Hi Mara, the labs that buy our single-channel pipettes want an electronic eight-channel one for 0.5 to 10 µL. They fill 96-well plates a column at a time, about 200 columns on a busy day, and keep a pipette for five years. It takes the standard 10 µL tips at 9 mm pitch: the cone is 3.1 mm at its end and widens 0.07 mm per mm, the tips are 32 mm long and seat 5 mm deep. The volume should set in steps of 0.05 µL or finer, within ISO 8655.

One hand does the pipetting. Keep it under 300 mm tall with tips and under 280 g without. One thumb push of 35 N at most must drop all eight tips, after they've been fitted with up to 50 N across the row. The end with the tips should turn to any angle and stay there: 5 to 25 N at its corner. It charges by USB-C, does 100 columns on a charge, and logs to a PC by radio. The handle gets wiped with 70% ethanol. Whatever sits right around the tips must come off without tools for soaking. So must the whole tip end, which should survive five autoclave cycles at 121 °C.

We'd make 5,000 a year, and I want parts and assembly under 200 euros. We have our own assembly and calibration room, a small machine shop and some printers. Outside we can get the usual: sheet metal, castings, plastic and rubber moulding, turned parts, extrusions, springs, stamping, plating, circuit boards and catalogue motors.

# The design

**What 10 µL asks of eight pistons**

Each channel is a piston moving a cushion of air. A 1.0 mm piston sweeps 0.785 mm² and draws 10 µL in 12.7 mm; I allow 14 mm, which leaves room for calibration, plus 2.5 mm below zero to blow out the last film. With a motor step of 0.0125 mm, one step is 0.0098 µL. A 1.5 mm piston would need only 5.7 mm, but a step would then be 0.022 µL, over 4% of the smallest dose. A 0.7 mm piston needs 26 mm of stroke and has a quarter of the bending stiffness.

One large piston feeding eight tips through a manifold would be cheaper. It loses because a blocked or leaking tip would change the dose in the others.

**One motor, kept out of the autoclave**

Eight motors would break the 200 euro aim, so one bought linear actuator, rated 30 N, moves all eight pistons. It sits in the handle with the cell and the board. The head holds no electronics and can go into the autoclave alone.

The motor's screw could be coupled to the pistons, but a coupling must be undone each time the head comes off. Instead the screw's tip only bears on a pushrod, and a spring in the neck holds the two together. The spring's rate is 70,000 × 0.8⁴ / (8 × 7.6³ × 21) = 0.39 N/mm. It gives 12.6 N at zero and 7.2 N at the top of the stroke. The seals need about 4 N together to break away (an estimate), so the pushrod follows the screw all the way up. Going down, the motor meets at most 13.6 + 4 = 17.6 N.

**Keeping the pistons level**

The pistons hang from a PEI bar, their heads held down by sprung steel fingers. A brass bearing 14 mm long runs on a 3 mm steel shaft beside the pushrod, and two rails near the bar's left end keep it from turning. The bearing's 0.03 mm of play lets the farthest piston, 40.5 mm away, stand 0.03 / 14 × 40.5 = 0.09 mm too high or too low, which is 0.07 µL. That matters at 0.5 µL. The motor therefore returns to zero from below after each blow-out, so that the bar leans the same way at the start and the end of the draw.

**Sealing each channel**

Each piston runs through a fixed FKM seal whose lip is 0.86 mm in bore. The seal's flange, 1.5 mm thick, is clamped in a 1.2 mm gland so that it can't shuttle and steal volume. A PVDF tip holder and a PVDF retainer close the gland, drawn together by a threaded stainless sleeve. The sleeve is 7.94 mm across, which leaves 1.06 mm to the next one.

**A head that turns, stays and comes off**

The neck, 14 mm across, turns in a socket in the motor's frame. A wire ring on the neck rests on the lip of a hand nut, and a wave spring of 120 N presses the neck down onto it. With two smaller springs and the head's weight, the ring carries 137 N. Friction at both places, with a coefficient of about 0.35, holds the angle: 0.35 × (120 × 5.7 + 137 × 7.1) = 580 N mm, or 15 N at the corner, 37.8 mm out. Scatter in the mouldings makes that about 11 to 19 N.

A single-turn wave washer of this size gives only about 15 N. The head would then swing at about 3 N, and fitting tips with 50 N would lift it and shift the pistons' zero. The nut tightens against the end of the frame's collar, so the hand that tightens it doesn't set the friction.

**Dropping eight tips with one thumb**

The thumb pushes a rod down the handle, 14.6 mm off the neck's axis. A clip around the neck carries the push past the nut to a support that turns with the head, so the ejector works at every angle. From there a steel fork and a PP spacer with eight tubes push the tips' rims.

A tip seals with 0.05 mm of press on a taper of 0.07, so it is free after 0.7 mm. The tubes reach the tips in pairs 0.45 mm apart, the outer ones first, so at most two pairs resist at once. The last pair starts 1.85 mm into the 6 mm travel. The outer tubes also keep tips from being forced on more than 0.5 mm too far. Tips forced that far are free only after 0.7 + 0.5 = 1.2 mm, so three pairs resist at once. But a tip seats with about 5 N, so that takes 8 × 5 × 1.2 / 0.7 = 69 N across the row. With 50 N, or 6.25 N each, a tip is free after 0.7 × 6.25 / 5 = 0.875 mm, and two pairs resist with 2 × 6.25 × (1 + 0.425 / 0.875) = 19 N. Springs and the clip's friction add about 12 N, which makes 31 N. Forced on to the stop, at 5 × 1.2 / 0.7 = 8.6 N each, three pairs would resist with 2 × 8.6 × (1 + 0.75 / 1.2 + 0.3 / 1.2) = 32 N; the clip rubs harder under that load, so about 14 N comes on top, 46 N in all. Two locks on the support release fork and spacer for soaking.

**Thumb, charge and radio**

A 22 mm knob sets the volume, and pressing it starts each stroke. Five years are 200 × 250 × 5 = 250,000 columns, two presses each, so the encoder is a magnetic one with a switch rated for a million. The cell holds 300 mAh. At 0.65 A and 5 s of motor time, a column takes 0.9 mAh. The front shell bulges over the aerial, and a soft cover closes the USB-C port.

**How the pieces are made**

At 5,000 a year most plastic pieces are injection moulded. This also suits the cost aim, since threads, rails, pegs and snaps come with the moulding. The 40,000 tip holders part at a shoulder, which keeps the seam off the sealing cone.

- The handle shells are PC-ABS with 2 mm walls; they see ethanol but no steam.
- The head shells are PBT-GF30, 1.8 mm thick, for heat and stiffness.
- Sliding pieces such as the support and locks are acetal.
- Sleeves and bearing are turned, pistons and ejector rod cold headed, and fork and spring clips stamped.

Actuator, encoder, display, cell, wave spring, O-rings, screws and pins are bought.

**Order of assembly**

1. Press the bearing into the bar; add pushrod, spring, pistons and clips.
2. Build the eight channels and slide them onto the pistons.
3. Lay all this with the guide shaft into the back head shell, close it and screw from behind.
4. Pin the locks to the support. Put its spring, the support, clip, nut and wire ring on the neck.
5. Roughen the spring's seat in the actuator's frame, glue the wave spring's upper end to it with a thin film of epoxy, and keep it pressed home until it sets. Screw the actuator into the frame and press onto its screw the flag that shows the board's sensor the zero. Lay it with cell, rod and board into the back handle shell, add the top cover, plug in, and close.
6. Slip the return spring over the rod, press on button and knob, and fit the port cover.
7. Turn the handle upside down, fit the head, tighten the nut, and slide on fork and spacer.
8. Test for leaks and calibrate by weighing.

**Check against the brief**

- Eight channels at 9 mm with the standard cone, 0.5 to 10 µL: met; 14 mm of stroke gives 11 µL.
- Setting of 0.05 µL: met, 0.0098 µL a step.
- ISO 8655: to be tested, above all at 0.5 µL, where the bar's lean counts.
- One-handed pipetting: to be tested; knob and ejector button stand 17.7 mm apart under the thumb.
- Height under 300 mm: met, 272 mm.
- Mass under 280 g: met on the estimate of 250 g; to be weighed.
- Ejection at 35 N: to be tested. I expect a peak of about 24 N with tips fitted normally and 31 N after fitting with 50 N, but about 46 N if they were forced on to the stop.
- Turning at 5 to 25 N: 15 N worked, 11 to 19 N with scatter; to be tested.
- 100 columns on a charge: the motor takes 90 of 300 mAh; display and radio are to be tested.
- USB-C and radio: the handle has room for both; charging and the link to the PC are to be tested.
- Five years: the switch has twice the presses it needs; seals and grease are to be tested. The cell's life isn't shown: the motor alone takes 250,000 × 0.9 / 300 = 750 full charges, and such cells usually fade to 80% within 300 to 500. Its maker's ageing data must show that 100 columns remain, or a change of cell must be planned. The actuator's maker must confirm 250,000 × 33 mm = 8.3 km for screw and nut.
- Ethanol wiping: to be tested on the PC-ABS shells.
- Removal without tools: met for fork and spacer. The head's nut is turned by hand, but whether every user can loosen it from 1 N m is to be tested.
- Five autoclave cycles: to be tested. The acetal, PP and PA6 pieces of the ejector are the doubtful ones.
- 200 euros: not costed; parts and assembly have to be priced before release. One motor for eight channels and moulded threads serve it.

The wave spring is the main trade-off. It is made to order, and works close to its stress limit when the mouldings stray the wrong way. This is still open: before release I must add up the tolerances on its 2.2 mm fitted height and have its maker confirm the stress at the shortest. Left loose, it would come free when the head is off and could get lost, so epoxy holds its upper end to the frame. Its lower end slides on the neck. Turning the head shears the glue with about 0.35 × 120 = 42 N over 67 mm², or 0.6 N/mm², which is little for an epoxy on roughened PBT. The film must stay thin, since each 0.05 mm of it adds 120 / 0.7 × 0.05 = 9 N to the spring's load.

design.py (build123d, millimetres) builds the pieces and their assembly, and ends with product, the parts list, where each made piece names the folder of its shop programs. Its other words: bodies: what moves as one, the first standing still; joins: how the copies of a body hold; joints: a tree, each at 0 in the pose drawn; after: joints that move first; holds_by: the pair that keeps a setting, or hand, or load; flexible: thin and springy; stops: copies that meet at the end of a range; followers: pushed along until they touch; springs: their two ends; order: each copy with the way it comes from, and how far; show: about six seconds of the product at work; stands: false if it is held, hung or bolted down; prop: only held or worked on; yearly: how many are made in a year; spec: the ratings, loads, sizes and flows of such a product; turn: leaves its place by turning; harnesses: wires and cables with their ends, holds and runs, cut to length. Part 1 of 2:

FILE: design.py
"""Electronic 8-channel pipette, 0.5 to 10 microlitres."""
import functools
import math

from build123d import *


# Heights over the tips' ends; the pieces of the head and of the handle are sized from these
CONE_Z, HEAD_Z, HANDLE_Z = 27, 67, 155
DRAFT = 0.7
SLOPE = math.tan(math.radians(DRAFT))
SHUT_OFF = math.tan(math.radians(3))  # lean of the faces on which cavity and core shut
DRILL_POINT = math.tan(math.radians(90 - 118 / 2))  # slope of a twist drill's cone
PILOT, SCREW_HOLE, BOSS, SCREW_SEAT = 1.8, 2.4, 4.6, 4.6  # for tapping screws 2.2; those of the shells go in from behind

# Channels
PITCH = 9  # SBS pitch of 96-well plates and tip racks
CHANNELS = [(k - 3.5) * PITCH for k in range(8)]
CONE_D, CONE_TAPER, CONE_L = 3.1, 0.07, 8  # tip cone 10
PISTON_D, PISTON_L, PISTON_HEAD_D, PISTON_HEAD_H = 1, 57, 2.2, 0.6  # 12.7 mm of stroke displace 10 microlitres
STROKE, BLOW_OUT = 14, 2.5  # with room for calibration
SEAL_D, SEAL_T, SKIRT_D, SKIRT_L, LIP_BORE = 3.9, 1.5, 3, 1.3, 0.86  # only the lip grips the piston, with about 1 N
GLAND_D, GLAND_H, HOLDER_L = 4.1, 1.2, 31  # clamps the seal's flange by 20 %
SLEEVE_D, SLEEVE_L, SLEEVE_AT, UNION, UNION_PITCH = 7.938, 11.4, 25, 6, 0.75
MOUTH_D, MOUTH_H = 7, 1  # the sleeve's lower mouth clears the vestige of the tip holder's gate
RETAINER_L, RETAINER_D, RETAINER_STEM, RETAINER_W, RETAINER_FLANGE = 23.5, 6.5, 5, 7.6, (10.9, 12.95)
RETAINER_DEPTH = 8.2  # too long to go in crosswise, so the flange's gated end never lies against a rib
RETAINER_THREAD = SLEEVE_AT + SLEEVE_L - HOLDER_L
O_RING_CORD, O_RING_ROOM, CRUSH = 1.5, 1.25, 0.08  # an O-ring holds each flange down, and two crush ridges hold the channel upright

# Head: outline (x, z) and the edge of its flat side (x, z)
HEAD_ROWS = [(37, 0, 31, 1.5), (42, 17, 35.5, 17.5), (43.6, 60, 37, 58.6), (16.3, 60.7, 17.2, 59.2), (11, 52, 11.8, 50.5)]
HEAD_OUTLINE = HEAD_ROWS + [(-a, b, -c, d) for a, b, c, d in reversed(HEAD_ROWS)]
HEAD_Y, HEAD_WALL, SADDLE = 11.5, 1.8, 52  # half depth
NECK_D, NECK_BORE, NECK_TOP, RING_AT = 14, 9, 93.5, 80.1  # the neck guides the pushrod's head over the whole stroke
HEAD_SCREWS = [(x, z) for x in (-27, 27) for z in (15.6, 55)]
HEAD_DOWELS, DOWEL_D, DOWEL_L, DOWEL_BOSS = [(-18, 14.6), (19, 50)], 2, 2.5, 3.6  # tapered, they bring the two halves of each seat in line
DOWEL_FLOAT = 0.25  # each way, in the second dowel's slot
BAR_FRONT, BAR_BACK, BAR_RAIL_X = -9.2, 4, -31.5
BAR_TOP, BAR_T, CLIP_T, CLIP_PAD, CLIP_Y = 29.5, 2.5, 0.2, 0.3, -6.8  # each finger is bent 0.3 by its piston's head
GUIDE_D, GUIDE_L, GUIDE_X, GUIDE_Y, GUIDE_AT = 3, 36, PITCH, 5.7, 13.6
BEARING_D, BEARING_SEAT, BEARING_L, BEARING_AT = 4.54, 4.5, 14, -10
LOW_STOP, HIGH_STOP = BAR_TOP + BEARING_AT - BLOW_OUT, BAR_TOP + BEARING_AT + BEARING_L + STROKE
PUSHROD_L, PUSHROD_HEAD, PUSHROD_PILOT, SPRING_SEAT = 51, 2.5, 8, 52.5
PUSHROD_FLAT = 3.7  # keeps the gate's vestige off the neck's bore

# Ejector
EJECT = 6
SUPPORT_TOP, SUPPORT_W, SUPPORT_H, SUPPORT_T = 70, 30, 21, 2
CLIP_SLEEVE, CLIP_GUIDE, CLIP_WALL_R = 16.6, (-10, 7.2), 13.6  # the clip's sleeve slides on the neck in PFPE grease
RAIL_AT, RAIL_TOP, RAMP_AT, RAMP_TOP = 34.5, 40.9, 18, 30.2  # the ramps lie behind the fork's middle, above its legs
LOCK_Y, LOCK_Z, LOCK_SWING, LOCK_SPRING_Z, LOCK_HOLE, LOCK_EYE, LOCK_EYE_X = 15.3, 49.3, 9, 6.5, 1.5, 1.7, 5.7
LOCK_INSIDE, LOCK_OUTSIDE, TOOTH_Z = 3.4, 5, -7.4  # from the pin
FORK_T, FORK_R, FORK_Y = 0.76, 5, 13.05  # sheet, bend radius and half width inside
FORK_AT, FORK_H, STEM_W, STRIP_L, STRIP_W, STRIP_HOLE = -16.2, 63.2, 11, 70.4, 13, 4.6
FORK_WINDOW = (4.2, 55, 58.4)  # width, bottom and top
FORK_SIDE = [(STEM_W / 2, FORK_H), (STEM_W / 2, 44.2), (31.3, 44.2), (26, 0), (22.3, 0), (24.2, 33.2), (4, 33.2), (3.3, 0)]
SPACER_L, SPACER_W, SPACER_H, TUBE_END, TUBE_STEP = 74.6, 16, 13.4, 18.3, 0.45
# The outer tubes stop the tips from being wedged on too far; the others follow in pairs, which eases the thumb
TUBES = [(x, TUBE_END - TUBE_STEP * (CHANNELS[-1] - abs(x)) / PITCH) for x in CHANNELS]
ROD_X, ROD_D, ROD_L, ROD_FOOT = 14.6, 3, 99.5, 4.5
PEG_D, PEG_H, FUNNEL = 1.5, 3, 3.1  # the clip's peg finds a funnel in the rod's foot, so the clip stays when the head is turned
TIP_L = 32
TIP_GAP = round(HEAD_Z + FORK_AT - TUBE_END - TIP_L, 2)
BUTTON_X, BUTTON_D, BUTTON_AT, BUTTON_H, BUTTON_SEAT = 12.9, 10.6, 81, 20.8, 2.95

# Handle and top cover: control points of the outline (x, z) and of the flat side's edge (x, z)
HANDLE_ROWS = [
    (-46.3, 112, -37, 112), (-46.3, 103, -37, 103), (-46.3, 96, -37, 98.5), (-46.2, 90, -37, 96.2), (-44.8, 84.2, -37, 95),
    (-40.8, 88.3, -36.3, 95.1), (-35, 91.5, -33.5, 95.6), (-28, 91.1, -27, 95.6), (-21.3, 87.2, -18, 92.5), (-17.6, 80.5, -9, 86),
    (-17.4, 72, -4.5, 74), (-17.2, 55, -3.5, 55), (-17, 30, -3, 30), (-16.6, 12, -3, 12), (-16.4, 5.5, -3, 6), (-15.6, 0.4, -2.7, 3.9),
    (-9, 0.4, -1.5, 3.9), (2, 0, 1.5, 3.5), (11, 0, 3.2, 3.5), (15.5, 0, 4.2, 3.5), (18.7, 0, 5, 3.5), (18.8, 3.2, 5, 5.5), (19.3, 12, 5.2, 12),
    (20.1, 30, 5.5, 30), (20.5, 48, 6, 48), (20.4, 70, 6, 70), (20.4, 90, 6, 90), (20.4, 112, 6, 112)]
COVER_ROWS = [
    (20.6, 70, 6.2, 70), (20.4, 82, 6, 88), (20.3, 84.2, 6, 90.4), (17.5, 85.4, 4.8, 91), (4, 91.8, 0, 93.2), (-5, 96.4, -6, 96.2), (-13, 101.6, -13.5, 100),
    (-20, 104.5, -20, 102.3), (-32, 105, -29, 102.9), (-43.5, 103.8, -35.5, 102.7), (-46.2, 103.5, -36.9, 102.6), (-46.3, 101.3, -37, 100.8),
    (-46.4, 96, -37.1, 96), (-46.8, 70, -37.5, 70)]
COVER_SEAM = [(-50, 97.3), (-37, 99.9), (-25, 100.2), (-16, 98.6), (-8, 95.8), (1, 91.5), (10, 87.1), (24, 80.8)]
HANDLE_Y, WALL, RELIEF = 15, 2, 0.55  # half depth
PADS, PAD_TOP, PAD_PITCH, PAD_H = 5, 52.6, 9.8, 6.8
BEADS = [((8.2, 59.2), (18.6, 59.2), 1.7), ((9.6, 61.5), (9.6, 82.8), 1.6), ((13, 5.6), (16.4, 5.6), 4)]  # under the port, beside the bulge, at the foot
SEAMS = [((-16.6, 75.8), (-9.3, 67)), ((-15.7, 12.5), (2.6, 12.5)), ((3.3, 12), (3.3, 1.5))]  # root of the hook, and round the heel
CREASES = [((-36.5, 93.6), (-28, 94.4), (-20.5, 92.3), (-14.2, 86), (-12.1, 77.5), (-11.5, 71.5)), ((5, 57.5), (8.2, 8))]  # round the finger's hollow, and along the pads
BULGE_X, BULGE_Z, BULGE_W, BULGE_H = 0.5, 73, 14.6, 27
PORT_Z, PORT_H, PORT_W = 68.7, 16.5, 8.7
PORT_SEAT, PORT_FLOOR = [(18.45, 0), (18.1, -4.5), (17.5, -PORT_W)], [(16.5, -10), (17.5, 0)]  # both faces (x, y) of the ledge behind the cover
USB_Z, PLUG_H = 69.5, 12.6  # room for the overmould of a USB-C plug, 12.35 x 6.5
TETHER_Y, TETHER_Z, TETHER_D, TETHER_PULL = -4.1, -7.2, 1.6, 4
HANDLE_SCREWS = [(-10.4, 14.4), (10.4, 14.4), (4.3, 85.4), (-40, 93.6)]
COVER_PEGS, TAB_Y, TAB_T, TAB_HOLE = [(-33, 98.2), (-4.8, 91.4)], 11.45, 1.5, 2.1  # the tapered pegs draw the cover down as the shells close
CEILING, TURRET_TOP, KNOB_X, KNOB_AT, KNOB_D, KNOB_SEAT, STEM_H = 101.4, 103.3, -4.8, 102.2, 22, 18, 7.4
KNOB_STOP, KNOB_BEAD, KNOB_BARB_W, KNOB_KEY = 0.8, 0.35, 11, 1.4  # the cover stops the knob just past its click; the cap snaps on and is keyed
DISPLAY_X, WINDOW_L, WINDOW_W, WINDOW_T, LEDGE, DISPLAY_T = -32.7, 17.5, 18, 1.1, 1, 2.6
KEY_X, KEY_Y, KEY_L, KEY_W, KEY_TOP = -18.2, -9.7, 5.6, 4.6, 104.2
KEY_STEM, KEY_FOOT, KEY_GUIDE_Z = 2.4, -11.2, 97.4  # the stem runs between both shells, and bottoms on its switch
KEY_TRAVEL, KEY_PLAY, PUSH = 0.3, 0.3, 0.5  # the play over the key's flange keeps it from holding its switch down
NUT_D, NUT_H, NUT_AT = 21.4, 15.3, -16
NUT_SKIRT, NUT_LIP, NUT_SEAT, COLLAR = 5.5, 7.6, 8.5, 18  # pushed 8 down the loose head, the nut bares the wire ring
COLLAR_END = NUT_AT + NUT_SEAT  # the nut tightens on the collar's end, so it stays tight when the head is turned
WAVE_D, WAVE_BORE, WAVE_H, WAVE_FREE = 13.6, 10, 2.2, 2.9  # a wave spring on the neck's end gives the swivel its friction
FLANGE_AT, FLANGE_T, FLANGE_W, FRAME_TOP = 6.5, 2.5, 20, 26
FLANGE_L = 21  # too long to go in crosswise, so the gated end never lies against a rib
MOTOR_D, MOTOR_H, MOTOR_RIB, NOSE, NOSE_L = 20, 17, 39.5, 8, 16
LEAD_D, FLAG_D, FLAG_H, FLAG_SEAT, HOME_Z = 3.5, 8, 6, 4.5, 54.8  # the flag stands 1 from the home sensor from zero down to blow-out
CLIP_SHELF, CLIP_RING = (HANDLE_Z + z - HEAD_Z - SUPPORT_TOP for z in (-ROD_FOOT, NUT_AT))
PUSHROD_TOP = HEAD_Z + BAR_TOP + PUSHROD_L - HANDLE_Z
WAVE_AT = HEAD_Z + NECK_TOP - HANDLE_Z
CELL_X, CELL_Z, CELL_L, CELL_W, CELL_T, TAPE_T = 1, 66, 31.5, 20, 6, 1
CELL_Y = HANDLE_Y - WALL - TAPE_T - CELL_T / 2

# Board, upright in the handle
BOARD_Y, BOARD_T, ENCODER_AT, BUSH, BRACKET_T, SWITCH_AT = -6.5, 1, 90.3, 7, 1.5, 93.3
ENCODER_W, ENCODER_H, PLUNGER = 10.8, 8, 2.1
KEY_CLEAR = 0.2  # between the pressed key and the board's edge
BOARD_TOP = SWITCH_AT + PLUNGER - KEY_TRAVEL - KEY_CLEAR
BOARD_OUTLINE = [(-12.6, 43.4), (-6, 43.4), (-6, 51), (6, 51), (6, 43.4), (13, 43.4), (16.3, 50), (16.3, 82.5), (0.8, 82.5), (0.8, 89.5), (-9.5, 92),
                 (-13, BOARD_TOP), (-21.8, BOARD_TOP), (-21.8, 91.6), (-13, 81.2)]
BOARD_SCREWS = [(-9.3, 45.9), (9.3, 45.9), (-13, 88.3)]
SOCKETS = {"J2": (-3.6, 55), "BT1": (3.8, 55), "J3": (-7.7, 70.5)}  # motor, cell, display: JST SH with 4, 3 and 5 ways, so no two plugs can be swapped

# Coil springs: wire, outer diameter, active coils, free and fitted length
SPRINGS = {"Pushrod spring": (0.8, 8.4, 21, 58, BAR_TOP + PUSHROD_L - PUSHROD_HEAD - SPRING_SEAT),
           "Support spring": (1, 19.4, 3, 24, SUPPORT_TOP - SUPPORT_T - SADDLE),
           "Ejector spring": (0.5, 4.8, 36, 56, BUTTON_AT - MOTOR_RIB),
           "Lock spring": (0.5, 4, 4.5, 6.9, 5.15)}


def turned(*points):
    """A profile of (r, z) points, revolved about Z."""
    with BuildPart() as solid:
        with BuildSketch(Plane.XZ):
            Polygon(*points, align=None)
        revolve(axis=Axis.Z)
    return solid.part


def slab(plane, points, start, end, taper=0):
    """A polygon on the plane, extruded between two offsets."""
    return extrude(plane.offset(start) * Face(Wire.make_polygon(points)), end - start, plane.z_dir, taper=taper, mode=Mode.PRIVATE)


def box(x0, x1, y0, y1, z0, z1):
    return Solid.make_box(x1 - x0, y1 - y0, z1 - z0, Plane((x0, y0, z0)))


def rib(x0, x1, z0, z1, depth=HANDLE_Y):
    """A rib that thickens from the seam toward the front wall."""
    grow = depth * SLOPE
    return Solid.make_loft([Wire.make_polygon([(x0 - g, y, z0 - g), (x1 + g, y, z0 - g), (x1 + g, y, z1 + g), (x0 - g, y, z1 + g)])
                            for y, g in ((0, 0), (-depth, grow))], ruled=True)


def post(x, z, d, y0, y1, draft=DRAFT):
    """A boss or hole along Y, d across at y0, that widens toward y1."""
    plane, length = Plane((x, y0, z), z_dir=(0, y1 - y0, 0)), abs(y1 - y0)
    if not draft:
        return Solid.make_cylinder(d / 2, length, plane)
    return Solid.make_cone(d / 2, d / 2 + length * math.tan(math.radians(draft)), length, plane)


def bore(x, y, d, z0, z1):
    return Solid.make_cylinder(d / 2, z1 - z0, Plane((x, y, z0)))


def pilot(x, z, mouth, end):
    return post(x, z, PILOT - 0.15, end, mouth)


def shrunk(points, wall):
    """An anticlockwise polygon, moved inward by wall."""
    corners = [Vector(p) for p in points]
    normals = [Vector(0, 0, 1).cross(b - a).normalized() for a, b in zip(corners, corners[1:] + corners[:1])]
    return [p + (m + n) * wall / (1 + m.dot(n)) for p, m, n in zip(corners, normals[-1:] + normals, normals)]


def contour(points, y, smooth=True):
    """The closed line at depth y that the points control, or that runs straight through them."""
    poles = [(p.X, y, p.Y) for p in points]
    if not smooth:
        return Wire.make_polygon(poles)
    knots = [0] * 3 + list(range(len(poles) - 2)) + [len(poles) - 3] * 3
    return Wire([Edge.make_bspline(poles, knots, 3), Edge.make_line(poles[-1], poles[0])])


def swelling(outline, flat, depth, smooth=True, both=False):
    """A body that swells from its outline at the seam to a flat side, depth in front of it."""
    wires = []
    for k in range(-6 * both, 7):
        t = abs(k) / 6
        inward, deep = (3 * (1 - t) ** 2 * t * a + 3 * (1 - t) * t ** 2 * b + t ** 3 for a, b in ((0.03, 0.3), (0.68, 0.98)))
        wires.append(contour([o + (f - o) * inward for o, f in zip(outline, flat)], -math.copysign(deep * depth, k), smooth))
    return Solid.make_loft(wires)


@functools.cache
def handle_body(wall=0):
    return swelling(shrunk([r[:2] for r in HANDLE_ROWS], wall), [Vector(r[2:]) for r in HANDLE_ROWS], HANDLE_Y - wall)


@functools.cache
def head_body(wall=0):
    return swelling(shrunk([r[:2] for r in HEAD_OUTLINE], wall), shrunk([r[2:] for r in HEAD_OUTLINE], wall), HEAD_Y - wall, smooth=False)


def beyond_seam(z, lift=0):
    """All that lies between the seam of the top cover and the height z."""
    wires = []
    for y in (-40, 0, 40):
        seam = Edge.make_spline([(x, y, h + lift + abs(y) * SLOPE) for x, h in COVER_SEAM])
        a, b = seam @ 0, seam @ 1
        wires.append(Wire([seam, *Wire.make_polygon([b, (b.X, y, z), (a.X, y, z), a], close=False).edges()]))
    return Solid.make_loft(wires, ruled=True)


def band(rows, outer, inner, y0, y1, smooth=True):
    """The band of a shell's wall between two depths under its skin, for the lap joint."""
    bands = [Solid.extrude(Face(contour(shrunk([r[:2] for r in rows], wall), y0, smooth)), (0, y1 - y0, 0)) for wall in (outer, inner)]
    return bands[0] - bands[1]


def lap(*sizes):
    return band(HANDLE_ROWS, *sizes) - box(-20, 22, -2, 2, -1, 3)


def head_lap(*sizes):
    return band(HEAD_OUTLINE, *sizes, smooth=False) - [box(-45, 45, -2, 2, -1, 8), box(-8, 8, -2, 2, 0, 70)]


def counterbores(screws):
    return [post(x, z, BOSS, SCREW_SEAT, 20) for x, z in screws]


def handle_bores():
    """Seats for collar, frame, motor and ejector rod, half in each shell."""
    return [bore(0, 0, COLLAR + 0.2, -2, FLANGE_AT + 1), bore(0, 0, 16, FLANGE_AT + 1, 19), bore(0, 0, MOTOR_D + 0.3, 35, 42),
            bore(ROD_X, 0, ROD_D + 0.3, -2, 42)]


def tether_hole():
    return Solid.make_cylinder(TETHER_D / 2 + 0.1, 4, Plane((15.5, TETHER_Y, PORT_Z + TETHER_Z), z_dir=(1, 0, 0)))


def port():
    """The recess of the port cover, with the hole for its tether."""
    return slab(Plane.XY, [*PORT_SEAT, (60, -PORT_W), (60, 2), (PORT_SEAT[0][0], 2)], PORT_Z - PORT_H / 2, PORT_Z + PORT_H / 2) + tether_hole()


def port_ledge():
    return slab(Plane.XY, [*PORT_FLOOR, (19.2, 0), (18.8, -4.5), (17.7, -8.8), (16.9, -10)][::-1], PORT_Z - PORT_H / 2 - 1.2, PORT_Z + PORT_H / 2 + 1.2)


def plug_room():
    """Opens the ledge for the plug, and at its top corner for the ejector button."""
    top = PORT_Z + PORT_H / 2
    return Part() + [box(15, 18.7, 0.4 - PORT_W, 2, USB_Z - PLUG_H / 2, USB_Z + PLUG_H / 2), box(15, 18.3, -3.2, 2, USB_Z, top + 2), box(15, 19, 0, 2, top - PORT_H, top)]


def key_guide():
    """A channel on the front wall, round the key's stem."""
    half, floor, wall = KEY_STEM / 2 + 0.1, KEY_FOOT - 0.1, WALL - HANDLE_Y - 0.5
    side = [(half + 1.1, wall), (half + 1.05, -9), (half + 0.5, -9), (half + 0.02, -10), (half, floor)]
    return slab(Plane.XY, [(KEY_X + x, y) for x, y in side] + [(KEY_X - x, y) for x, y in side[::-1]], KEY_GUIDE_Z - 0.7, KEY_GUIDE_Z + 0.7)


def emboss(points, width, height):
    """A pad with sloping edges that follows the handle's skin through points (x, z); a negative height gives a groove."""
    last = 3 * len(points)
    spots = Edge.make_spline([Vector(p) for p in points]).positions([k / last for k in range(last + 1)])
    hits = [min(handle_body().find_intersection_points(Axis((p.X, 0, p.Y), (0, -1, 0))), key=lambda hit: hit[0].Y) for p in spots]
    wires, rise = [], abs(height)
    for k, (point, normal) in enumerate(hits):
        up = normal * math.copysign(1, height)
        across = up.cross(hits[min(k + 1, last)][0] - hits[max(k - 1, 0)][0]).normalized()
        ramp = across.cross(up) * ((k == 0) - (k == last))
        wires.append(Wire.make_polygon([point + (up + ramp) * h + across * side * (width / 2 - h) for h, side in ((-0.4, -1), (-0.4, 1), (rise, 1), (rise, -1))]))
    return Solid.make_loft(wires)


def grip_pad(k):
    z = PAD_TOP - k * PAD_PITCH
    return emboss([(6.8 + 0.6 * k, z), (18.2 - 0.5 * k, z)], PAD_H, RELIEF)


@functools.cache
def handle_half():
    """What both handle shells share, drawn as the front one."""
    with BuildPart() as ribs:
        top, side = FLANGE_AT + FLANGE_T + 0.1, FLANGE_W / 2 + 0.15
        add([rib(-side - 1.2, side + 1.2, FLANGE_AT - 1.5, FLANGE_AT - 0.1), rib(-side - 1.2, side + 1.2, top, top + 1.6),
             rib(-side - 1.3, -side, FLANGE_AT - 1, top + 1), rib(side, side + 1.3, FLANGE_AT - 1, top + 1), rib(-20, 22, MOTOR_RIB - 1.3, MOTOR_RIB)])
        add([post(x, z, BOSS, 0, -HANDLE_Y) for x, z in HANDLE_SCREWS] + [post(x, z, TAB_HOLE - 0.3, -11.2, -HANDLE_Y, 5) for x, z in COVER_PEGS])
        x, z = HANDLE_SCREWS[-1]
        add(rib(x - 2.1, x + 2.1, z - 4, z))  # joins the hook's boss to the wall
        add(handle_body(WALL / 2), mode=Mode.INTERSECT)
    with BuildPart() as half:
        add(handle_body())
        add([grip_pad(k) for k in range(PADS - 1)] + [emboss(ends, width, RELIEF) for *ends, width in BEADS])
        add([emboss(crease, 0.8, 0.25) for crease in CREASES])
        for seam in SEAMS:
            add(emboss(seam, 1, -0.35), mode=Mode.SUBTRACT)
        add(handle_body(WALL), mode=Mode.SUBTRACT)
        add(ribs.part)
    return half.part


def make_front_shell():
    with BuildPart() as shell:
        add([handle_half(), grip_pad(PADS - 1)])  # behind, a screw takes the place of the lowest pad
        add(lap(1, WALL - 0.1, -0.2, 1.2))
        for mode, shorter, steps in ((Mode.ADD, 0, ((-0.6, -0.6, 3), (2.2, 4.6, 1.5))), (Mode.SUBTRACT, 2, ((-2.5, 4, 1.5), (0.3, 7, 1)))):  # bulge over the aerial
            for out, less, r in steps:
                with BuildSketch(Plane.XZ.offset(HANDLE_Y + out)), Locations((BULGE_X, BULGE_Z - shorter / 2)):
                    RectangleRounded(BULGE_W - less, BULGE_H - less - shorter, r)
            loft(ruled=True, mode=mode)
        add([port_ledge(), key_guide()])
        add([pilot(x, z, 1, -10.5) for x, z in HANDLE_SCREWS], mode=Mode.SUBTRACT)
        add([*handle_bores(), port(), plug_room(), beyond_seam(120)], mode=Mode.SUBTRACT)
    return shell.part


def make_back_shell():
    with BuildPart() as bosses:
        add([post(x, z, BOSS + 2.2, SCREW_SEAT - 1.6, HANDLE_Y) for x, z in HANDLE_SCREWS])
        add([post(x, z, BOSS - 0.4, BOARD_Y, HANDLE_Y) for x, z in BOARD_SCREWS])
        add(mirror(rib(13, 22, BUTTON_AT - EJECT - 1.5, BUTTON_AT - EJECT), Plane.XZ, mode=Mode.PRIVATE))  # stop of the ejector button
        cheek = ENCODER_W / 2 + 0.15
        bracket = [(cheek, -2.5), (cheek + 1.6, -2.5), (cheek + 1.6, BRACKET_T + 0.17), (BUSH / 2, BRACKET_T + 0.17), (BUSH / 2, -0.17), (cheek, -0.17)]
        for side in (-1, 1):  # under the encoder's nut, they take the thumb's push
            add(slab(Plane.XZ, [(KNOB_X + side * x, ENCODER_AT + z) for x, z in bracket[::side]], -HANDLE_Y, 4, DRAFT))
        add(post(KNOB_X + cheek + 1.9, ENCODER_AT - 2.3, 3, SCREW_SEAT - 1.6, HANDLE_Y))  # ties the right one to the screw's boss
        add(post(KEY_X, KEY_GUIDE_Z, 2, BOARD_Y + 0.2, HANDLE_Y))  # behind the key's stem
        for x in (CELL_X - CELL_W / 2 - 0.8, CELL_X + CELL_W / 2 + 0.8):  # beside the cell
            add(Pos(0, CELL_Y - 1) * mirror(rib(x - 0.5, x + 0.5, CELL_Z - 10, CELL_Z + 6), Plane.XZ, mode=Mode.PRIVATE))
        add(box(-50, 30, -10, 0, 0, 110) + mirror(handle_body(0.8), Plane.XZ, mode=Mode.PRIVATE), mode=Mode.INTERSECT)
    with BuildPart() as shell:
        add([mirror(handle_half(), Plane.XZ, mode=Mode.PRIVATE), bosses.part])
        add(lap(0.92, WALL + 0.2, -1, 1.35), mode=Mode.SUBTRACT)
        add([post(x, z, SCREW_HOLE, SCREW_SEAT + 1, -1, 1.5) for x, z in HANDLE_SCREWS], mode=Mode.SUBTRACT)
        add(counterbores(HANDLE_SCREWS), mode=Mode.SUBTRACT)
        add([pilot(x, z, BOARD_Y, BOARD_Y + 9) for x, z in BOARD_SCREWS], mode=Mode.SUBTRACT)
        add(slab(Plane.XY, [(17.5, -1.2), (18.3, -1.2), (18.6, 1.5), (18.2, 7), (17.4, 7)], USB_Z - 5.5, BUTTON_AT - EJECT - 1))  # behind the port cover's edge
        add([*handle_bores(), bore(ROD_X, 0, 5.4, 70, 78)], mode=Mode.SUBTRACT)
        add(beyond_seam(120), mode=Mode.SUBTRACT)
    return shell.part


def teardrop(left, r_left, r_right):
    """Plan of the turret: round about the knob, and widening toward the hook."""
    lean = math.asin((r_left - r_right) / (KNOB_X - left))
    a, b = (Vector(x + r * math.sin(lean), r * math.cos(lean)) for x, r in ((left, r_left), (KNOB_X, r_right)))
    c, d = Vector(b.X, -b.Y), Vector(a.X, -a.Y)
    return Face(Wire([Edge.make_line(b, a), Edge.make_three_point_arc(a, (left - r_left, 0), d), Edge.make_line(d, c),
                      Edge.make_three_point_arc(c, (KNOB_X + r_right, 0), b)]))


def cover_room():
    with BuildPart() as room:
        for z, more in ((80, 0.4), (CEILING, 0)):
            with BuildSketch(Plane.XY.offset(z)):
                add(teardrop(-22, 10.9 + more, 6.9 + more))
        loft(ruled=True)
        with BuildSketch(Plane.XY.offset(CEILING)), Locations((DISPLAY_X + 1, 0)):
            RectangleRounded(22.4, 22, 3)
        extrude(amount=-8, taper=-DRAFT)
        add(box(KNOB_X - 7, KNOB_X + 8, -13, 13, KNOB_AT - KNOB_STOP - 1.2, CEILING), mode=Mode.SUBTRACT)  # floor under the knob
    return room.part


def make_top_cover():
    with BuildPart() as cover:
        add(swelling([Vector(r[:2]) for r in COVER_ROWS], [Vector(r[2:]) for r in COVER_ROWS], HANDLE_Y, both=True))
        for z, more in ((84, 1.3), (TURRET_TOP - 0.6, 0), (TURRET_TOP, -0.5)):
            with BuildSketch(Plane.XY.offset(z)):
                add(teardrop(-22, 12.5 + more, 8.6 + more))
        loft(ruled=True)
        add([beyond_seam(60), cover_room()], mode=Mode.SUBTRACT)
        for x, z in COVER_PEGS:  # tabs on the pegs of the shells
            for y in (-TAB_Y - TAB_T, TAB_Y):
                tab = [(x - 2.4, y), (x + 2.4, y), (x + 2.4, y + TAB_T), (x - 2.4, y + TAB_T)]
                add(slab(Plane.XY, tab, z + 5, z - 2.2, DRAFT) - beyond_seam(120, 0.6))
            add(post(x, z, TAB_HOLE, -13, 13, 0), mode=Mode.SUBTRACT)
        with BuildSketch(Plane.XY.offset(CEILING + LEDGE)), Locations((DISPLAY_X, 0)):
            RectangleRounded(WINDOW_L + 0.2, WINDOW_W + 0.2, 2.1)
        extrude(amount=4, mode=Mode.SUBTRACT)
        with BuildSketch(Plane.XY.offset(CEILING - 1)), Locations((DISPLAY_X, 0)):
            RectangleRounded(WINDOW_L - 4, WINDOW_W - 3, 0.6)
        extrude(amount=3, mode=Mode.SUBTRACT)
        with BuildSketch(Plane.XY.offset(96)), Locations((KEY_X, KEY_Y)):
            RectangleRounded(KEY_L + 0.4, KEY_W + 0.4, 1)
        extrude(amount=10, mode=Mode.SUBTRACT)
        add(box(KEY_X - KEY_L / 2 - 0.2, KEY_X + KEY_L / 2 + 0.2, -16, KEY_Y, KEY_TOP - 2.2, 106), mode=Mode.SUBTRACT)  # thumb notch at the key
        with BuildSketch(Plane.XY.offset(98)), Locations((KNOB_X, 0)):  # for the encoder's shaft; the ledges beside it stop the knob
            SlotOverall(10.4, 6.6, rotation=90)
        extrude(amount=8, mode=Mode.SUBTRACT)
        add([bore(KNOB_X, 0, 11.1, KNOB_AT - KNOB_STOP, 106), bore(BUTTON_X, 0, BUTTON_D + 0.4, 80, 95)], mode=Mode.SUBTRACT)
    return cover.part


def make_window():
    with BuildPart() as window:
        with BuildSketch():
            RectangleRounded(WINDOW_L, WINDOW_W, 2)
        extrude(amount=WINDOW_T, taper=2)
    return window.part


def make_mode_key():
    """Origin on its top face."""
    shoulder = CEILING - KEY_PLAY - KEY_TOP
    with BuildPart() as key:
        with BuildSketch(Plane.XY.offset(shoulder)):
            RectangleRounded(KEY_L, KEY_W, 0.8)
        extrude(amount=-shoulder, taper=1)
        fillet(key.edges().group_by(Axis.Z)[-1], 0.4)
        add(box(-KEY_L / 2 - 1, KEY_L / 2, -0.8, KEY_W / 2 + 1, shoulder - 0.9, shoulder))  # flange
        with BuildSketch(Plane.XY.offset(shoulder)), Locations((0, (KEY_FOOT + BOARD_Y) / 2 - KEY_Y)):  # stem
            Rectangle(KEY_STEM, BOARD_Y - KEY_FOOT)
        extrude(amount=SWITCH_AT + PLUNGER - KEY_TOP - shoulder, taper=DRAFT)
    return key.part


def make_knob():
    r, socket = KNOB_D / 2, KNOB_SEAT / 2
    with BuildPart() as knob:
        with BuildSketch(Plane.XZ):
            with BuildLine():
                Polyline((r - 0.15, 5), (r, 0), (socket, 0), (socket - KNOB_BEAD, 0.6), (socket - KNOB_BEAD, 1), (socket, 1.35), (socket, 3), (socket - 0.1, 5.4), (0, 6), (0, 7.8))
                TangentArc((0, 7.8), (8.8, 7), tangent=(1, 0))
                RadiusArc((8.8, 7), (r - 0.15, 5), 2.4)
            make_face()
        revolve(axis=Axis.Z)
        with BuildSketch(Plane.XY.offset(6.1)):  # key
            Rectangle(9, KNOB_KEY + 0.06)
        extrude(amount=-4.1, taper=DRAFT)
        with PolarLocations(r + 0.6, 18):  # flutes
            Cone(1.15, 1.4, 8, align=(Align.CENTER, Align.CENTER, Align.MIN), mode=Mode.SUBTRACT)
    return knob.part


def make_knob_stem():
    crest, depth, top = KNOB_SEAT / 2 - 0.03, ENCODER_AT + 20 - KNOB_AT, STEM_H + 3
    spigot, half = crest - KNOB_BEAD, KNOB_BARB_W / 2
    with BuildPart() as stem:
        add(turned((0, 0), (5.25, 0), (5.3, 2.8), (7.6, 2.8), (7.75, 5.6), (10.3, STEM_H - 0.5), (10.3, STEM_H), (spigot, STEM_H), (spigot - 0.05, top),
                   (7.4, top), (7.3, STEM_H), (6.1, 6.2), (6, 4.6), (4.7, 4.6), (4.6, top), (0, top)))
        with Locations((0, 0, STEM_H)):  # two barbs for the cap's bead
            add(turned((8, 0.35), (crest, 1.32), (crest, 1.8), (spigot - 0.1, top - STEM_H), (8, 2)) & box(-half, half, -10, 10, 0, 4))
        add(turned((0, 0), (3.1, 0), (2.9, 1), (2.9, depth), (0, depth)), mode=Mode.SUBTRACT)  # 0.2 tight on the encoder's knurled shaft 6
        with Locations((0, 0, top)):  # slot for the cap's key
            Box(10, KNOB_KEY, 2.4, mode=Mode.SUBTRACT)
    return stem.part


def make_ejector_button():
    r, cap = BUTTON_D / 2, ROD_L - BUTTON_AT
    with BuildPart() as button:
        with BuildSketch(Plane.XZ):
            with BuildLine():
                Polyline((0, BUTTON_H), (0, 0), (r - 0.18, 0), (r, cap), (6.3, cap))
                RadiusArc((6.3, cap), (6.3, cap + 1.5), -1)
                TangentArc((0, BUTTON_H), (6.3, cap + 1.5), tangent=(1, 0))
            make_face()
        revolve(axis=Axis.Z)
        add(bore(ROD_X - BUTTON_X, 0, BUTTON_SEAT, 0, cap), mode=Mode.SUBTRACT)
        add(turned((0, 0), (3.9, 0), (3.7, cap), (0, cap)) & slab(Plane.XZ, [(-5, 0), (-1, 0), (-1.2, cap), (-5, cap)], -5, 5), mode=Mode.SUBTRACT)  # cored out
    return button.part


ROD_PROFILE = [(0, PEG_H + 0.4 - ROD_FOOT), (PEG_D / 2 + 0.2, PEG_H + 0.4 - ROD_FOOT), (PEG_D / 2 + 0.25, 1.2 - ROD_FOOT), (FUNNEL / 2, -ROD_FOOT),
               (1.9, -ROD_FOOT), (2.1, -4.1), (2.25, -1.1), (2.75, -0.9), (2.75, 0), (ROD_D / 2, 0), (ROD_D / 2, ROD_L - 0.5), (1.2, ROD_L), (0, ROD_L)]


def make_ejector_rod():
    return turned(*ROD_PROFILE)


def make_port_cover():
    """Soft, and a little larger than its recess. It pulls out as far as the barb of its tether, and swings aside on it."""
    (x0, y0), (x1, y1) = PORT_FLOOR
    r, barb = TETHER_D / 2, TETHER_D / 2 + 0.5
    catch = x0 + (x1 - x0) * (TETHER_Y - barb - y0) / (y1 - y0) - TETHER_PULL
    with BuildPart() as cover:
        with BuildSketch():
            with BuildLine():
                ThreePointArc((20.4, 0.1), (19.9, -4.5), (18.4, -PORT_W - 0.1))
                Polyline((20.4, 0.1), *PORT_SEAT, (18.4, -PORT_W - 0.1))
            make_face()
        extrude(amount=PORT_H / 2 + 0.15, both=True)
        add(slab(Plane.XZ, [(19.3, PORT_H), (19.3, PORT_H / 2 - 1), (22, PORT_H / 2 - 1.5), (22, PORT_H)], -1, PORT_W), mode=Mode.SUBTRACT)  # nail notch
        with Locations(Pos(0, TETHER_Y, TETHER_Z) * Rot(0, 90, 0)):
            add(turned((0, catch - 1.8), (0.6, catch - 1.8), (barb, catch - 0.3), (barb, catch), (r, catch), (r, 19), (0, 19)))
    return cover.part


def make_home_flag():
    """A white cap, pressed on the tail of the lead screw."""
    r, seat = FLAG_D / 2, LEAD_D / 2 - 0.04
    return turned((seat + 0.3, 0), (r, 0), (r - 0.08, FLAG_H), (0, FLAG_H), (0, FLAG_SEAT), (seat, FLAG_SEAT), (seat, 0.5))


def make_frame():
    r, seat, flange_top = NECK_D / 2, WAVE_AT + WAVE_H, FLANGE_AT + FLANGE_T
    with BuildPart() as frame:
        with BuildSketch(Plane.XY.offset(FLANGE_AT)):
            RectangleRounded(FLANGE_W, FLANGE_L, 2)
        extrude(amount=FLANGE_T)
        add(turned((0, COLLAR_END), (COLLAR / 2, COLLAR_END), (COLLAR / 2, -1), (COLLAR / 2 + 0.08, FLANGE_AT), (7.5, FLANGE_AT), (7.5, flange_top), (6.4, FRAME_TOP), (0, FRAME_TOP)))
        add(turned((0, COLLAR_END), (r + 0.6, COLLAR_END), (r + 0.19, COLLAR_END + 0.5), (r + 0.05, seat), (WAVE_BORE / 2, seat),
                   (NOSE / 2, flange_top), (NOSE / 2, FRAME_TOP), (0, FRAME_TOP)), mode=Mode.SUBTRACT)
    return frame.part


def make_nut():
    r = NUT_D / 2
    with BuildPart() as nut:
        add(turned((NECK_D / 2 + 0.1, NUT_SKIRT), (CLIP_SLEEVE / 2 + 0.2, NUT_SKIRT), (CLIP_SLEEVE / 2 + 0.3, 0.6), (CLIP_SLEEVE / 2 + 0.6, 0),
                   (r - 0.15, 0), (r, NUT_H - 0.4), (r - 0.3, NUT_H), (COLLAR / 2, NUT_H), (COLLAR / 2, NUT_SEAT),
                   (7.6, NUT_SEAT), (7.55, NUT_LIP), (NECK_D / 2 + 0.1, NUT_LIP)))  # a recess in the lip hoops the wire ring
        with PolarLocations(r + 0.25, 22):  # flutes
            Cone(1.05, 0.8, NUT_H - 2.3, align=(Align.CENTER, Align.CENTER, Align.MIN), mode=Mode.SUBTRACT)
    return nut.part


def nut_room(bottom=0):
    """The room that the clip's wall leaves for the nut."""
    return turned((0, bottom), (11.05 + bottom / 100, bottom), (11.25, 20), (0, 20))


def clip_open_sides():
    """The clip has no wall to the left of the nut, and none in front of it."""
    return [slab(Plane.XZ, [(-15, 0), (-6.5, 0), (-7, CLIP_SHELF), (-15, CLIP_SHELF)], -15, 15),
            slab(Plane.YZ, [(6, -1), (4.2, 8), (-2, 11.3), (-2, 18), (-15, 18), (-15, -1)], -15, 18)]


def make_ejector_clip():
    """A ring under the nut, and a wall that rises behind the nut to a shelf under the rod's foot. Origin on the support."""
    shelf, ring, (low, high) = CLIP_SHELF, CLIP_RING, CLIP_GUIDE
    with BuildPart() as clip:
        add(turned((0, 0), (CLIP_WALL_R - 0.25, 0), (CLIP_WALL_R, shelf), (0, shelf)))
        add(nut_room(), mode=Mode.SUBTRACT)
        add(slab(Plane.XY, [(11.6, -2), (15.6, -2), (15.6, 4), (11.9, 7.3), (10, 7.3)], shelf - 4, shelf))
        add(slab(Plane.XY, [(11, 3), (12.7, 3), (10.4, 8), (8.3, 8)], shelf, shelf + 3, DRAFT))
        with BuildSketch(Plane.XZ):
            with BuildLine():
                ThreePointArc((10.5, ring), (11.9, 9), (15.4, shelf - 0.5))
                Polyline((15.4, shelf - 0.5), (15.4, 18), (18, 18), (18, -1), (10.5, -1), (10.5, ring))
            make_face()
        extrude(amount=15, both=True, mode=Mode.SUBTRACT)
        add(clip_open_sides(), mode=Mode.SUBTRACT)
        add(bore(0, 0, 23.2, 0, ring) & box(-6.4, 10.3, 5.9, 15, 0, ring))
        add(turned((0, low), (8.18, low), (CLIP_SLEEVE / 2, 0), (10.5, 0), (10.5, ring), (CLIP_SLEEVE / 2, ring), (8.23, high), (0, high)))
        add(Pos(ROD_X, 0, shelf) * turned((0, 0), (PEG_D / 2, 0), (PEG_D / 2 - 0.05, PEG_H - 1), (0.2, PEG_H), (0, PEG_H)))
        add(turned((0, low), (NECK_D / 2 + 0.08, low), (NECK_D / 2 + 0.24, high), (0, high)), mode=Mode.SUBTRACT)
    return clip.part


def crush_seat(d, z):
    """The room for a stem of d, with a narrow ridge at the height z that grips it."""
    free, tight = d / 2 + 0.2, (d - CRUSH) / 2
    return turned((0, z - 1.5), (free, z - 1.5), (free, z - 0.45), (tight, z - 0.15), (tight, z + 0.15), (free, z + 0.45), (free, z + 1.5), (0, z + 1.5))


def head_bores():
    """Bore of the neck and seats of the retainers, half in each shell."""
    neck = turned((0, 48), (2.5, 48), (2.5, SPRING_SEAT), (NECK_BORE / 2, SPRING_SEAT), (NECK_BORE / 2, NECK_TOP + 1), (0, NECK_TOP + 1))
    seats = [crush_seat(RETAINER_D + 0.08, HEAD_WALL / 2), bore(0, 0, RETAINER_STEM + 0.4, 4, 8), crush_seat(RETAINER_STEM - 0.07, GUIDE_AT - 0.8)]
    return [neck, *(Pos(x, 0) * seat for x in CHANNELS for seat in seats)]


def bar_rail(edge):
    """A rib on the front wall, just clear of the bar's edge: it keeps the bar from turning about its shaft."""
    return Pos(0, edge - 0.15) * rib(BAR_RAIL_X - 0.5, BAR_RAIL_X + 0.5, BAR_TOP - BAR_T - BLOW_OUT, BAR_TOP + STROKE, HEAD_Y + edge - 1.5)


@functools.cache
def head_half():
    """What both head shells share, drawn as the front one."""
    flange = CONE_Z + HOLDER_L + RETAINER_FLANGE[1] - HEAD_Z
    load, r, rail = flange + O_RING_ROOM, NECK_D / 2, STEM_W / 2 + 0.25
    with BuildPart() as room:  # two shelves with rounded roots cross it
        add(head_body(HEAD_WALL))
        add([rib(-45, 45, load, load + 1.6), rib(-45, 45, GUIDE_AT - 1.5, GUIDE_AT - 0.1)], mode=Mode.SUBTRACT)
        roots = room.edges().filter_by_position(Axis.Z, load - 0.5, GUIDE_AT + 0.5).filter_by_position(Axis.Y, -HEAD_Y, -1)
        fillet(roots.filter_by(lambda edge: edge.bounding_box().size.Z < 0.5), HEAD_WALL / 2)
    with BuildPart() as ribs:
        add([post(x, z, BOSS, 0, -HEAD_Y) for x, z in HEAD_SCREWS] + [post(*HEAD_DOWELS[0], DOWEL_BOSS, 0, -HEAD_Y)])
        add([rib(k * PITCH - 0.5, k * PITCH + 0.5, 0, flange - 0.3) for k in range(-3, 4)])  # keep the retainers' flanges from turning
        add(head_body(HEAD_WALL / 2), mode=Mode.INTERSECT)
    with BuildPart() as half:
        add(turned((0, SADDLE - 1), (r, SADDLE - 1), (r, NECK_TOP - 1.6), (r - 0.6, NECK_TOP), (0, NECK_TOP)) & box(-9, 9, -9, 0, 0, 99))  # the cone spreads the wire ring
        with Locations((0, 0, RING_AT)):
            Torus(NECK_D / 2 + 0.1, 0.6, mode=Mode.SUBTRACT)  # groove of the wire ring DIN 7993 A14
        add(box(-0.9, 0.9, -9, 0.9 - r, RING_AT - 1, RING_AT + 3), mode=Mode.SUBTRACT)  # lets a pick under the ring
        add(head_body())
        add(room.part, mode=Mode.SUBTRACT)
        add(ribs.part)
        for side in (-1, 1):  # rails of the ejector with their lead-in, and ramps that lift its stem onto the support's tongue
            outline = [(rail, RAIL_TOP), (rail, RAIL_AT + 2.5), (rail + 0.9, RAIL_AT), (rail + 1.6, RAIL_AT), (rail + 1.6, RAIL_TOP)]
            add(slab(Plane.XZ, [(side * x, z) for x, z in outline[::side]], HEAD_Y, HEAD_Y + 2, 1))
            add(slab(Plane.YZ, [(-HEAD_Y, RAMP_AT), (-HEAD_Y, RAMP_TOP), (0.2 - FORK_Y, RAMP_TOP - 0.2), (0.2 - FORK_Y, RAMP_TOP - 2)], side * 1.6, side * 2.7))
        add(head_bores(), mode=Mode.SUBTRACT)
    return half.part


def make_head_front():
    with BuildPart() as shell:
        add([head_half(), head_lap(0.9, HEAD_WALL - 0.1, -0.2, 1)])
        add([post(*HEAD_DOWELS[1], DOWEL_BOSS, 0, 1 - HEAD_Y), bar_rail(BAR_FRONT)])
        add([post(x, z, DOWEL_D - 0.25, DOWEL_L, 0, 3) for x, z in HEAD_DOWELS])
        add([post(GUIDE_X, z, 2, GUIDE_Y - GUIDE_D / 2, 1 - HEAD_Y) for z in (LOW_STOP - 1.1, HIGH_STOP + 1.2)])  # keep the guide shaft in its seats
        add([pilot(x, z, 1, -9.4) for x, z in HEAD_SCREWS], mode=Mode.SUBTRACT)
    return shell.part


def dowel_slot(d, y0, y1):
    """A boss or hole at the second dowel, drawn out toward the first, that widens toward y1."""
    first, second = (Vector(x, y0, z) for x, z in HEAD_DOWELS)
    with BuildPart() as slot:
        with BuildSketch(Plane(second, x_dir=first - second, z_dir=(0, y1 - y0, 0))):
            SlotOverall(d + 2 * DOWEL_FLOAT, d)
        extrude(amount=abs(y1 - y0), taper=-DRAFT)
    return slot.part


def make_head_back():
    r, top = GUIDE_D / 2, GUIDE_AT + GUIDE_L + 0.3
    with BuildPart() as shell:
        add(mirror(head_half() + bar_rail(-BAR_BACK), Plane.XZ, mode=Mode.PRIVATE))
        add(dowel_slot(DOWEL_BOSS, 0, HEAD_Y - 1))
        add([head_lap(0.82, HEAD_WALL + 0.2, -1, 1.15), post(*HEAD_DOWELS[0], DOWEL_D - 0.06, DOWEL_L + 2, 0)], mode=Mode.SUBTRACT)
        add(dowel_slot(DOWEL_D - 0.18, HEAD_Y - HEAD_WALL, 0), mode=Mode.SUBTRACT)  # cored down to the wall
        add([post(x, z, BOSS + 2.2, SCREW_SEAT - 1.6, HEAD_Y - 1) for x, z in HEAD_SCREWS])
        for z0, z1 in ((LOW_STOP - 1.8, LOW_STOP), (HIGH_STOP, HIGH_STOP + 3)):  # seats of the guide shaft, which also stop the bar
            add(box(GUIDE_X - 2.8, GUIDE_X + 2.8, GUIDE_Y - r, HEAD_Y - 1, z0, z1))
        add([bore(GUIDE_X, GUIDE_Y, GUIDE_D, GUIDE_AT + 0.1, top), box(GUIDE_X - r, GUIDE_X + r, 0, GUIDE_Y, GUIDE_AT + 0.1, top)], mode=Mode.SUBTRACT)
        add(counterbores(HEAD_SCREWS), mode=Mode.SUBTRACT)
        add([post(x, z, SCREW_HOLE, SCREW_SEAT + 1, -1, 1.5) for x, z in HEAD_SCREWS], mode=Mode.SUBTRACT)
    return shell.part


CLIP_SCREWS = [(k * PITCH, CLIP_Y) for k in (-3, -1, 1, 3)]


def make_piston_bar():
    """Origin on its top face."""
    with BuildPart() as bar:
        for y in (CLIP_Y, 3):  # webs
            add(slab(Plane.YZ, [(y - 0.7, 0), (y - 0.55, BEARING_AT), (y + 0.55, BEARING_AT), (y + 0.7, 0)], -34, 34))
        add(slab(Plane.XZ, [(-34, 0), (-34, -BAR_T), (-4, BEARING_AT), (4, BEARING_AT), (34, -BAR_T), (34, 0)], -8, 8), mode=Mode.INTERSECT)
        add(box(-34, 34, BAR_FRONT, BAR_BACK, -BAR_T, 0))
        with Locations(*CLIP_SCREWS):
            add(turned((0, -7.7), (2.15, -7.7), (2.25, 0), (2.25, CLIP_PAD), (0, CLIP_PAD)))
            add(turned((0, -6.7), (PILOT / 2 - 0.08, -6.7), (PILOT / 2, CLIP_PAD), (0, CLIP_PAD)), mode=Mode.SUBTRACT)
        with Locations((GUIDE_X, GUIDE_Y)):
            add(turned((0, BEARING_AT), (3.55, BEARING_AT), (3.65, 0), (3.6, BEARING_AT + BEARING_L), (0, BEARING_AT + BEARING_L)))
        add([bore(x, 0, PISTON_D + 0.3, -3, 1) for x in CHANNELS], mode=Mode.SUBTRACT)
        add([bore(0, 0, SCREW_HOLE, -3, 1), bore(GUIDE_X, GUIDE_Y, BEARING_SEAT, -11, 5)], mode=Mode.SUBTRACT)
    return bar.part


BEARING_BORE = GUIDE_D + 0.03


def make_bearing():
    r = BEARING_D / 2
    return turned((BEARING_BORE / 2, 0), (r, 0), (r, BEARING_L - 0.4), (r - 0.2, BEARING_L), (BEARING_BORE / 2, BEARING_L))


def clip_outline():
    """Spine and four fingers, with corner radii."""
    half, end = 1.3, 1.2 - CLIP_Y
    fingers = [(k * PITCH + x, y, 0.4) for k in (1.5, 0.5, -0.5, -1.5) for x, y in ((half, 2.2), (half, end), (-half, end), (-half, 2.2))]
    return [(fingers[-1][0], -2.2, 0.4), (fingers[0][0], -2.2, 0.4), *fingers[1:-1]]


def make_spring_clip():
    with BuildPart() as clip:
        with BuildSketch() as blank:
            Polygon(*(p[:2] for p in clip_outline()), align=None)
            fillet(blank.vertices(), 0.4)
            with Locations((-PITCH, 0), (PITCH, 0)):
                Circle(SCREW_HOLE / 2, mode=Mode.SUBTRACT)
        extrude(amount=CLIP_T)
    return clip.part

def make_pushrod():
    neck = PUSHROD_L - PUSHROD_HEAD
    with BuildPart() as rod:
        add(turned((0, 0), (2.2, 0), (2.2, PUSHROD_PILOT), (2, PUSHROD_PILOT + 1), (2, neck - 1.5), (3.2, neck - 0.8), (3.2, neck),
                   (4.1, neck), (4.3, neck + 0.4), (4.3, PUSHROD_L - 0.3), (3, PUSHROD_L), (0, PUSHROD_L)))  # a spigot centres the spring
        add(box(PUSHROD_FLAT, 5, -5, 5, neck, PUSHROD_L), mode=Mode.SUBTRACT)
        add(bore(0, 0, PILOT, 0, PUSHROD_PILOT), mode=Mode.SUBTRACT)
    return rod.part


def piston_profile(stock=0):
    r, top = PISTON_D / 2 + stock, PISTON_HEAD_H + stock
    return [(0, -PISTON_L), (r - 0.15, -PISTON_L), (r, 0.4 - PISTON_L), (r, 0), (PISTON_HEAD_D / 2, 0), (PISTON_HEAD_D / 2, PISTON_HEAD_H - 0.2), (0.6, top), (0, top)]


def make_piston():
    return turned(*piston_profile())


def make_tip_holder():
    floor = HOLDER_L - GLAND_H
    return turned((0.78, 0), (CONE_D / 2, 0), ((CONE_D + CONE_TAPER * CONE_L) / 2, CONE_L), (2, SLEEVE_AT), (UNION / 2, SLEEVE_AT), (UNION / 2, HOLDER_L),
                  (GLAND_D / 2, HOLDER_L), (GLAND_D / 2, floor), (SKIRT_D / 2 + 0.05, floor), (SKIRT_D / 2 + 0.02, floor - SKIRT_L - 0.3), (0.75, floor - SKIRT_L - 0.6), (0.61, floor / 2))


def make_piston_seal():
    """A clamped flange, and a skirt whose lip runs on the piston in PFPE grease. Origin in the middle of the flange."""
    half, lip = SEAL_T / 2, LIP_BORE / 2
    end = -half - SKIRT_L
    return turned((0.7, half), (0.6, end + 0.5), (lip, end + 0.25), (lip, end), (SKIRT_D / 2 - 0.08, end), (SKIRT_D / 2, -half), (SEAL_D / 2, -half), (SEAL_D / 2, half))


def make_retainer():
    """The sleeve is screwed up to its shoulder."""
    (low, high), r, stem = RETAINER_FLANGE, RETAINER_D / 2, RETAINER_STEM / 2
    with BuildPart() as retainer:
        add(turned((0, 0), (UNION / 2, 0), (UNION / 2, RETAINER_THREAD), (r, RETAINER_THREAD), (r + 0.05, low), (stem + 0.05, high), (stem - 0.05, RETAINER_L), (0, RETAINER_L)))
        with BuildSketch(Plane.XY.offset(low)):
            RectangleRounded(RETAINER_W, RETAINER_DEPTH, 0.6)
        extrude(amount=high - low)
        add(turned((0, 0), (0.65, 0), (0.65, 2.5), (1.35, 4), (1.55, RETAINER_L), (0, RETAINER_L)), mode=Mode.SUBTRACT)
    return retainer.part


SLEEVE_THREAD_AT = round(MOUTH_H + (MOUTH_D - UNION) / 2 * DRILL_POINT, 2)


def make_sleeve():
    r = SLEEVE_D / 2
    return turned((UNION / 2, SLEEVE_THREAD_AT), (MOUTH_D / 2, MOUTH_H), (MOUTH_D / 2, 0),
                  (r - 0.2, 0), (r, 0.2), (r, SLEEVE_L - 0.2), (r - 0.2, SLEEVE_L), (UNION / 2, SLEEVE_L))


def support_room(flare=0.35):
    """The room between the support's two skirts."""
    inside = HEAD_Y + 0.2
    return slab(Plane.YZ, [(-inside, -SUPPORT_T), (-inside - flare, -40), (inside + flare, -40), (inside, -SUPPORT_T)], -40, 40)


def support_mouths():
    """Rebates inside the skirts' ends, which lean the edges of both openings for the mould's shut-off."""
    end = SUPPORT_W / 2 - 0.4
    return support_room((40 - SUPPORT_T) * SHUT_OFF) - slab(Plane.XZ, [(-end, 0), (40 * SLOPE - end, -40), (end - 40 * SLOPE, -40), (end, 0)], -20, 20)


def make_ejector_support():
    """A saddle over the head. Origin on its top face."""
    pivot, ledge, half = LOCK_Z - SUPPORT_TOP, FORK_AT + FORK_H - SUPPORT_TOP, STEM_W / 2
    with BuildPart() as support:
        with BuildSketch(Plane.XY.offset(-SUPPORT_H)):
            RectangleRounded(SUPPORT_W, 27.2, 1)
        extrude(amount=SUPPORT_H, taper=DRAFT)
        fillet(support.edges().group_by(Axis.Z)[-1], 0.6)
        for turn in (0, 180):  # lug for the lock, whose underside pushes the fork, and tongue between the rails, which spreads it
            with Locations(Rot(0, 0, turn)):
                add(slab(Plane.YZ, [(11, -31.5), (12.4, -31.5), (FORK_Y - 0.07, -29.5), (FORK_Y, ledge), (LOCK_Y + 1.7, ledge), (LOCK_Y + 1.7, pivot + 0.6),
                                    (LOCK_Y + 0.6, pivot + 2), (11, pivot + 2.4)], -half, half))
        add([support_room(), support_mouths(), bore(0, 0, CLIP_SLEEVE + 0.3, -3, 1)], mode=Mode.SUBTRACT)
        with Locations((0, LOCK_Y, pivot), (0, -LOCK_Y, pivot)):
            Cylinder(LOCK_HOLE / 2, STEM_W + 2, rotation=(0, 90, 0), mode=Mode.SUBTRACT)
    return support.part


LOCK_FACE = [(9.2, 11.7), (9.2, -0.6), (10, -1.6), (9.6, -7.5), (8.2, -10.8)]
LOCK_BACK = [(0.2, 13), (-1.45, 1.5), (-1.45, -8.5), (-0.8, -12)]  # edge of the cheeks (y, z)
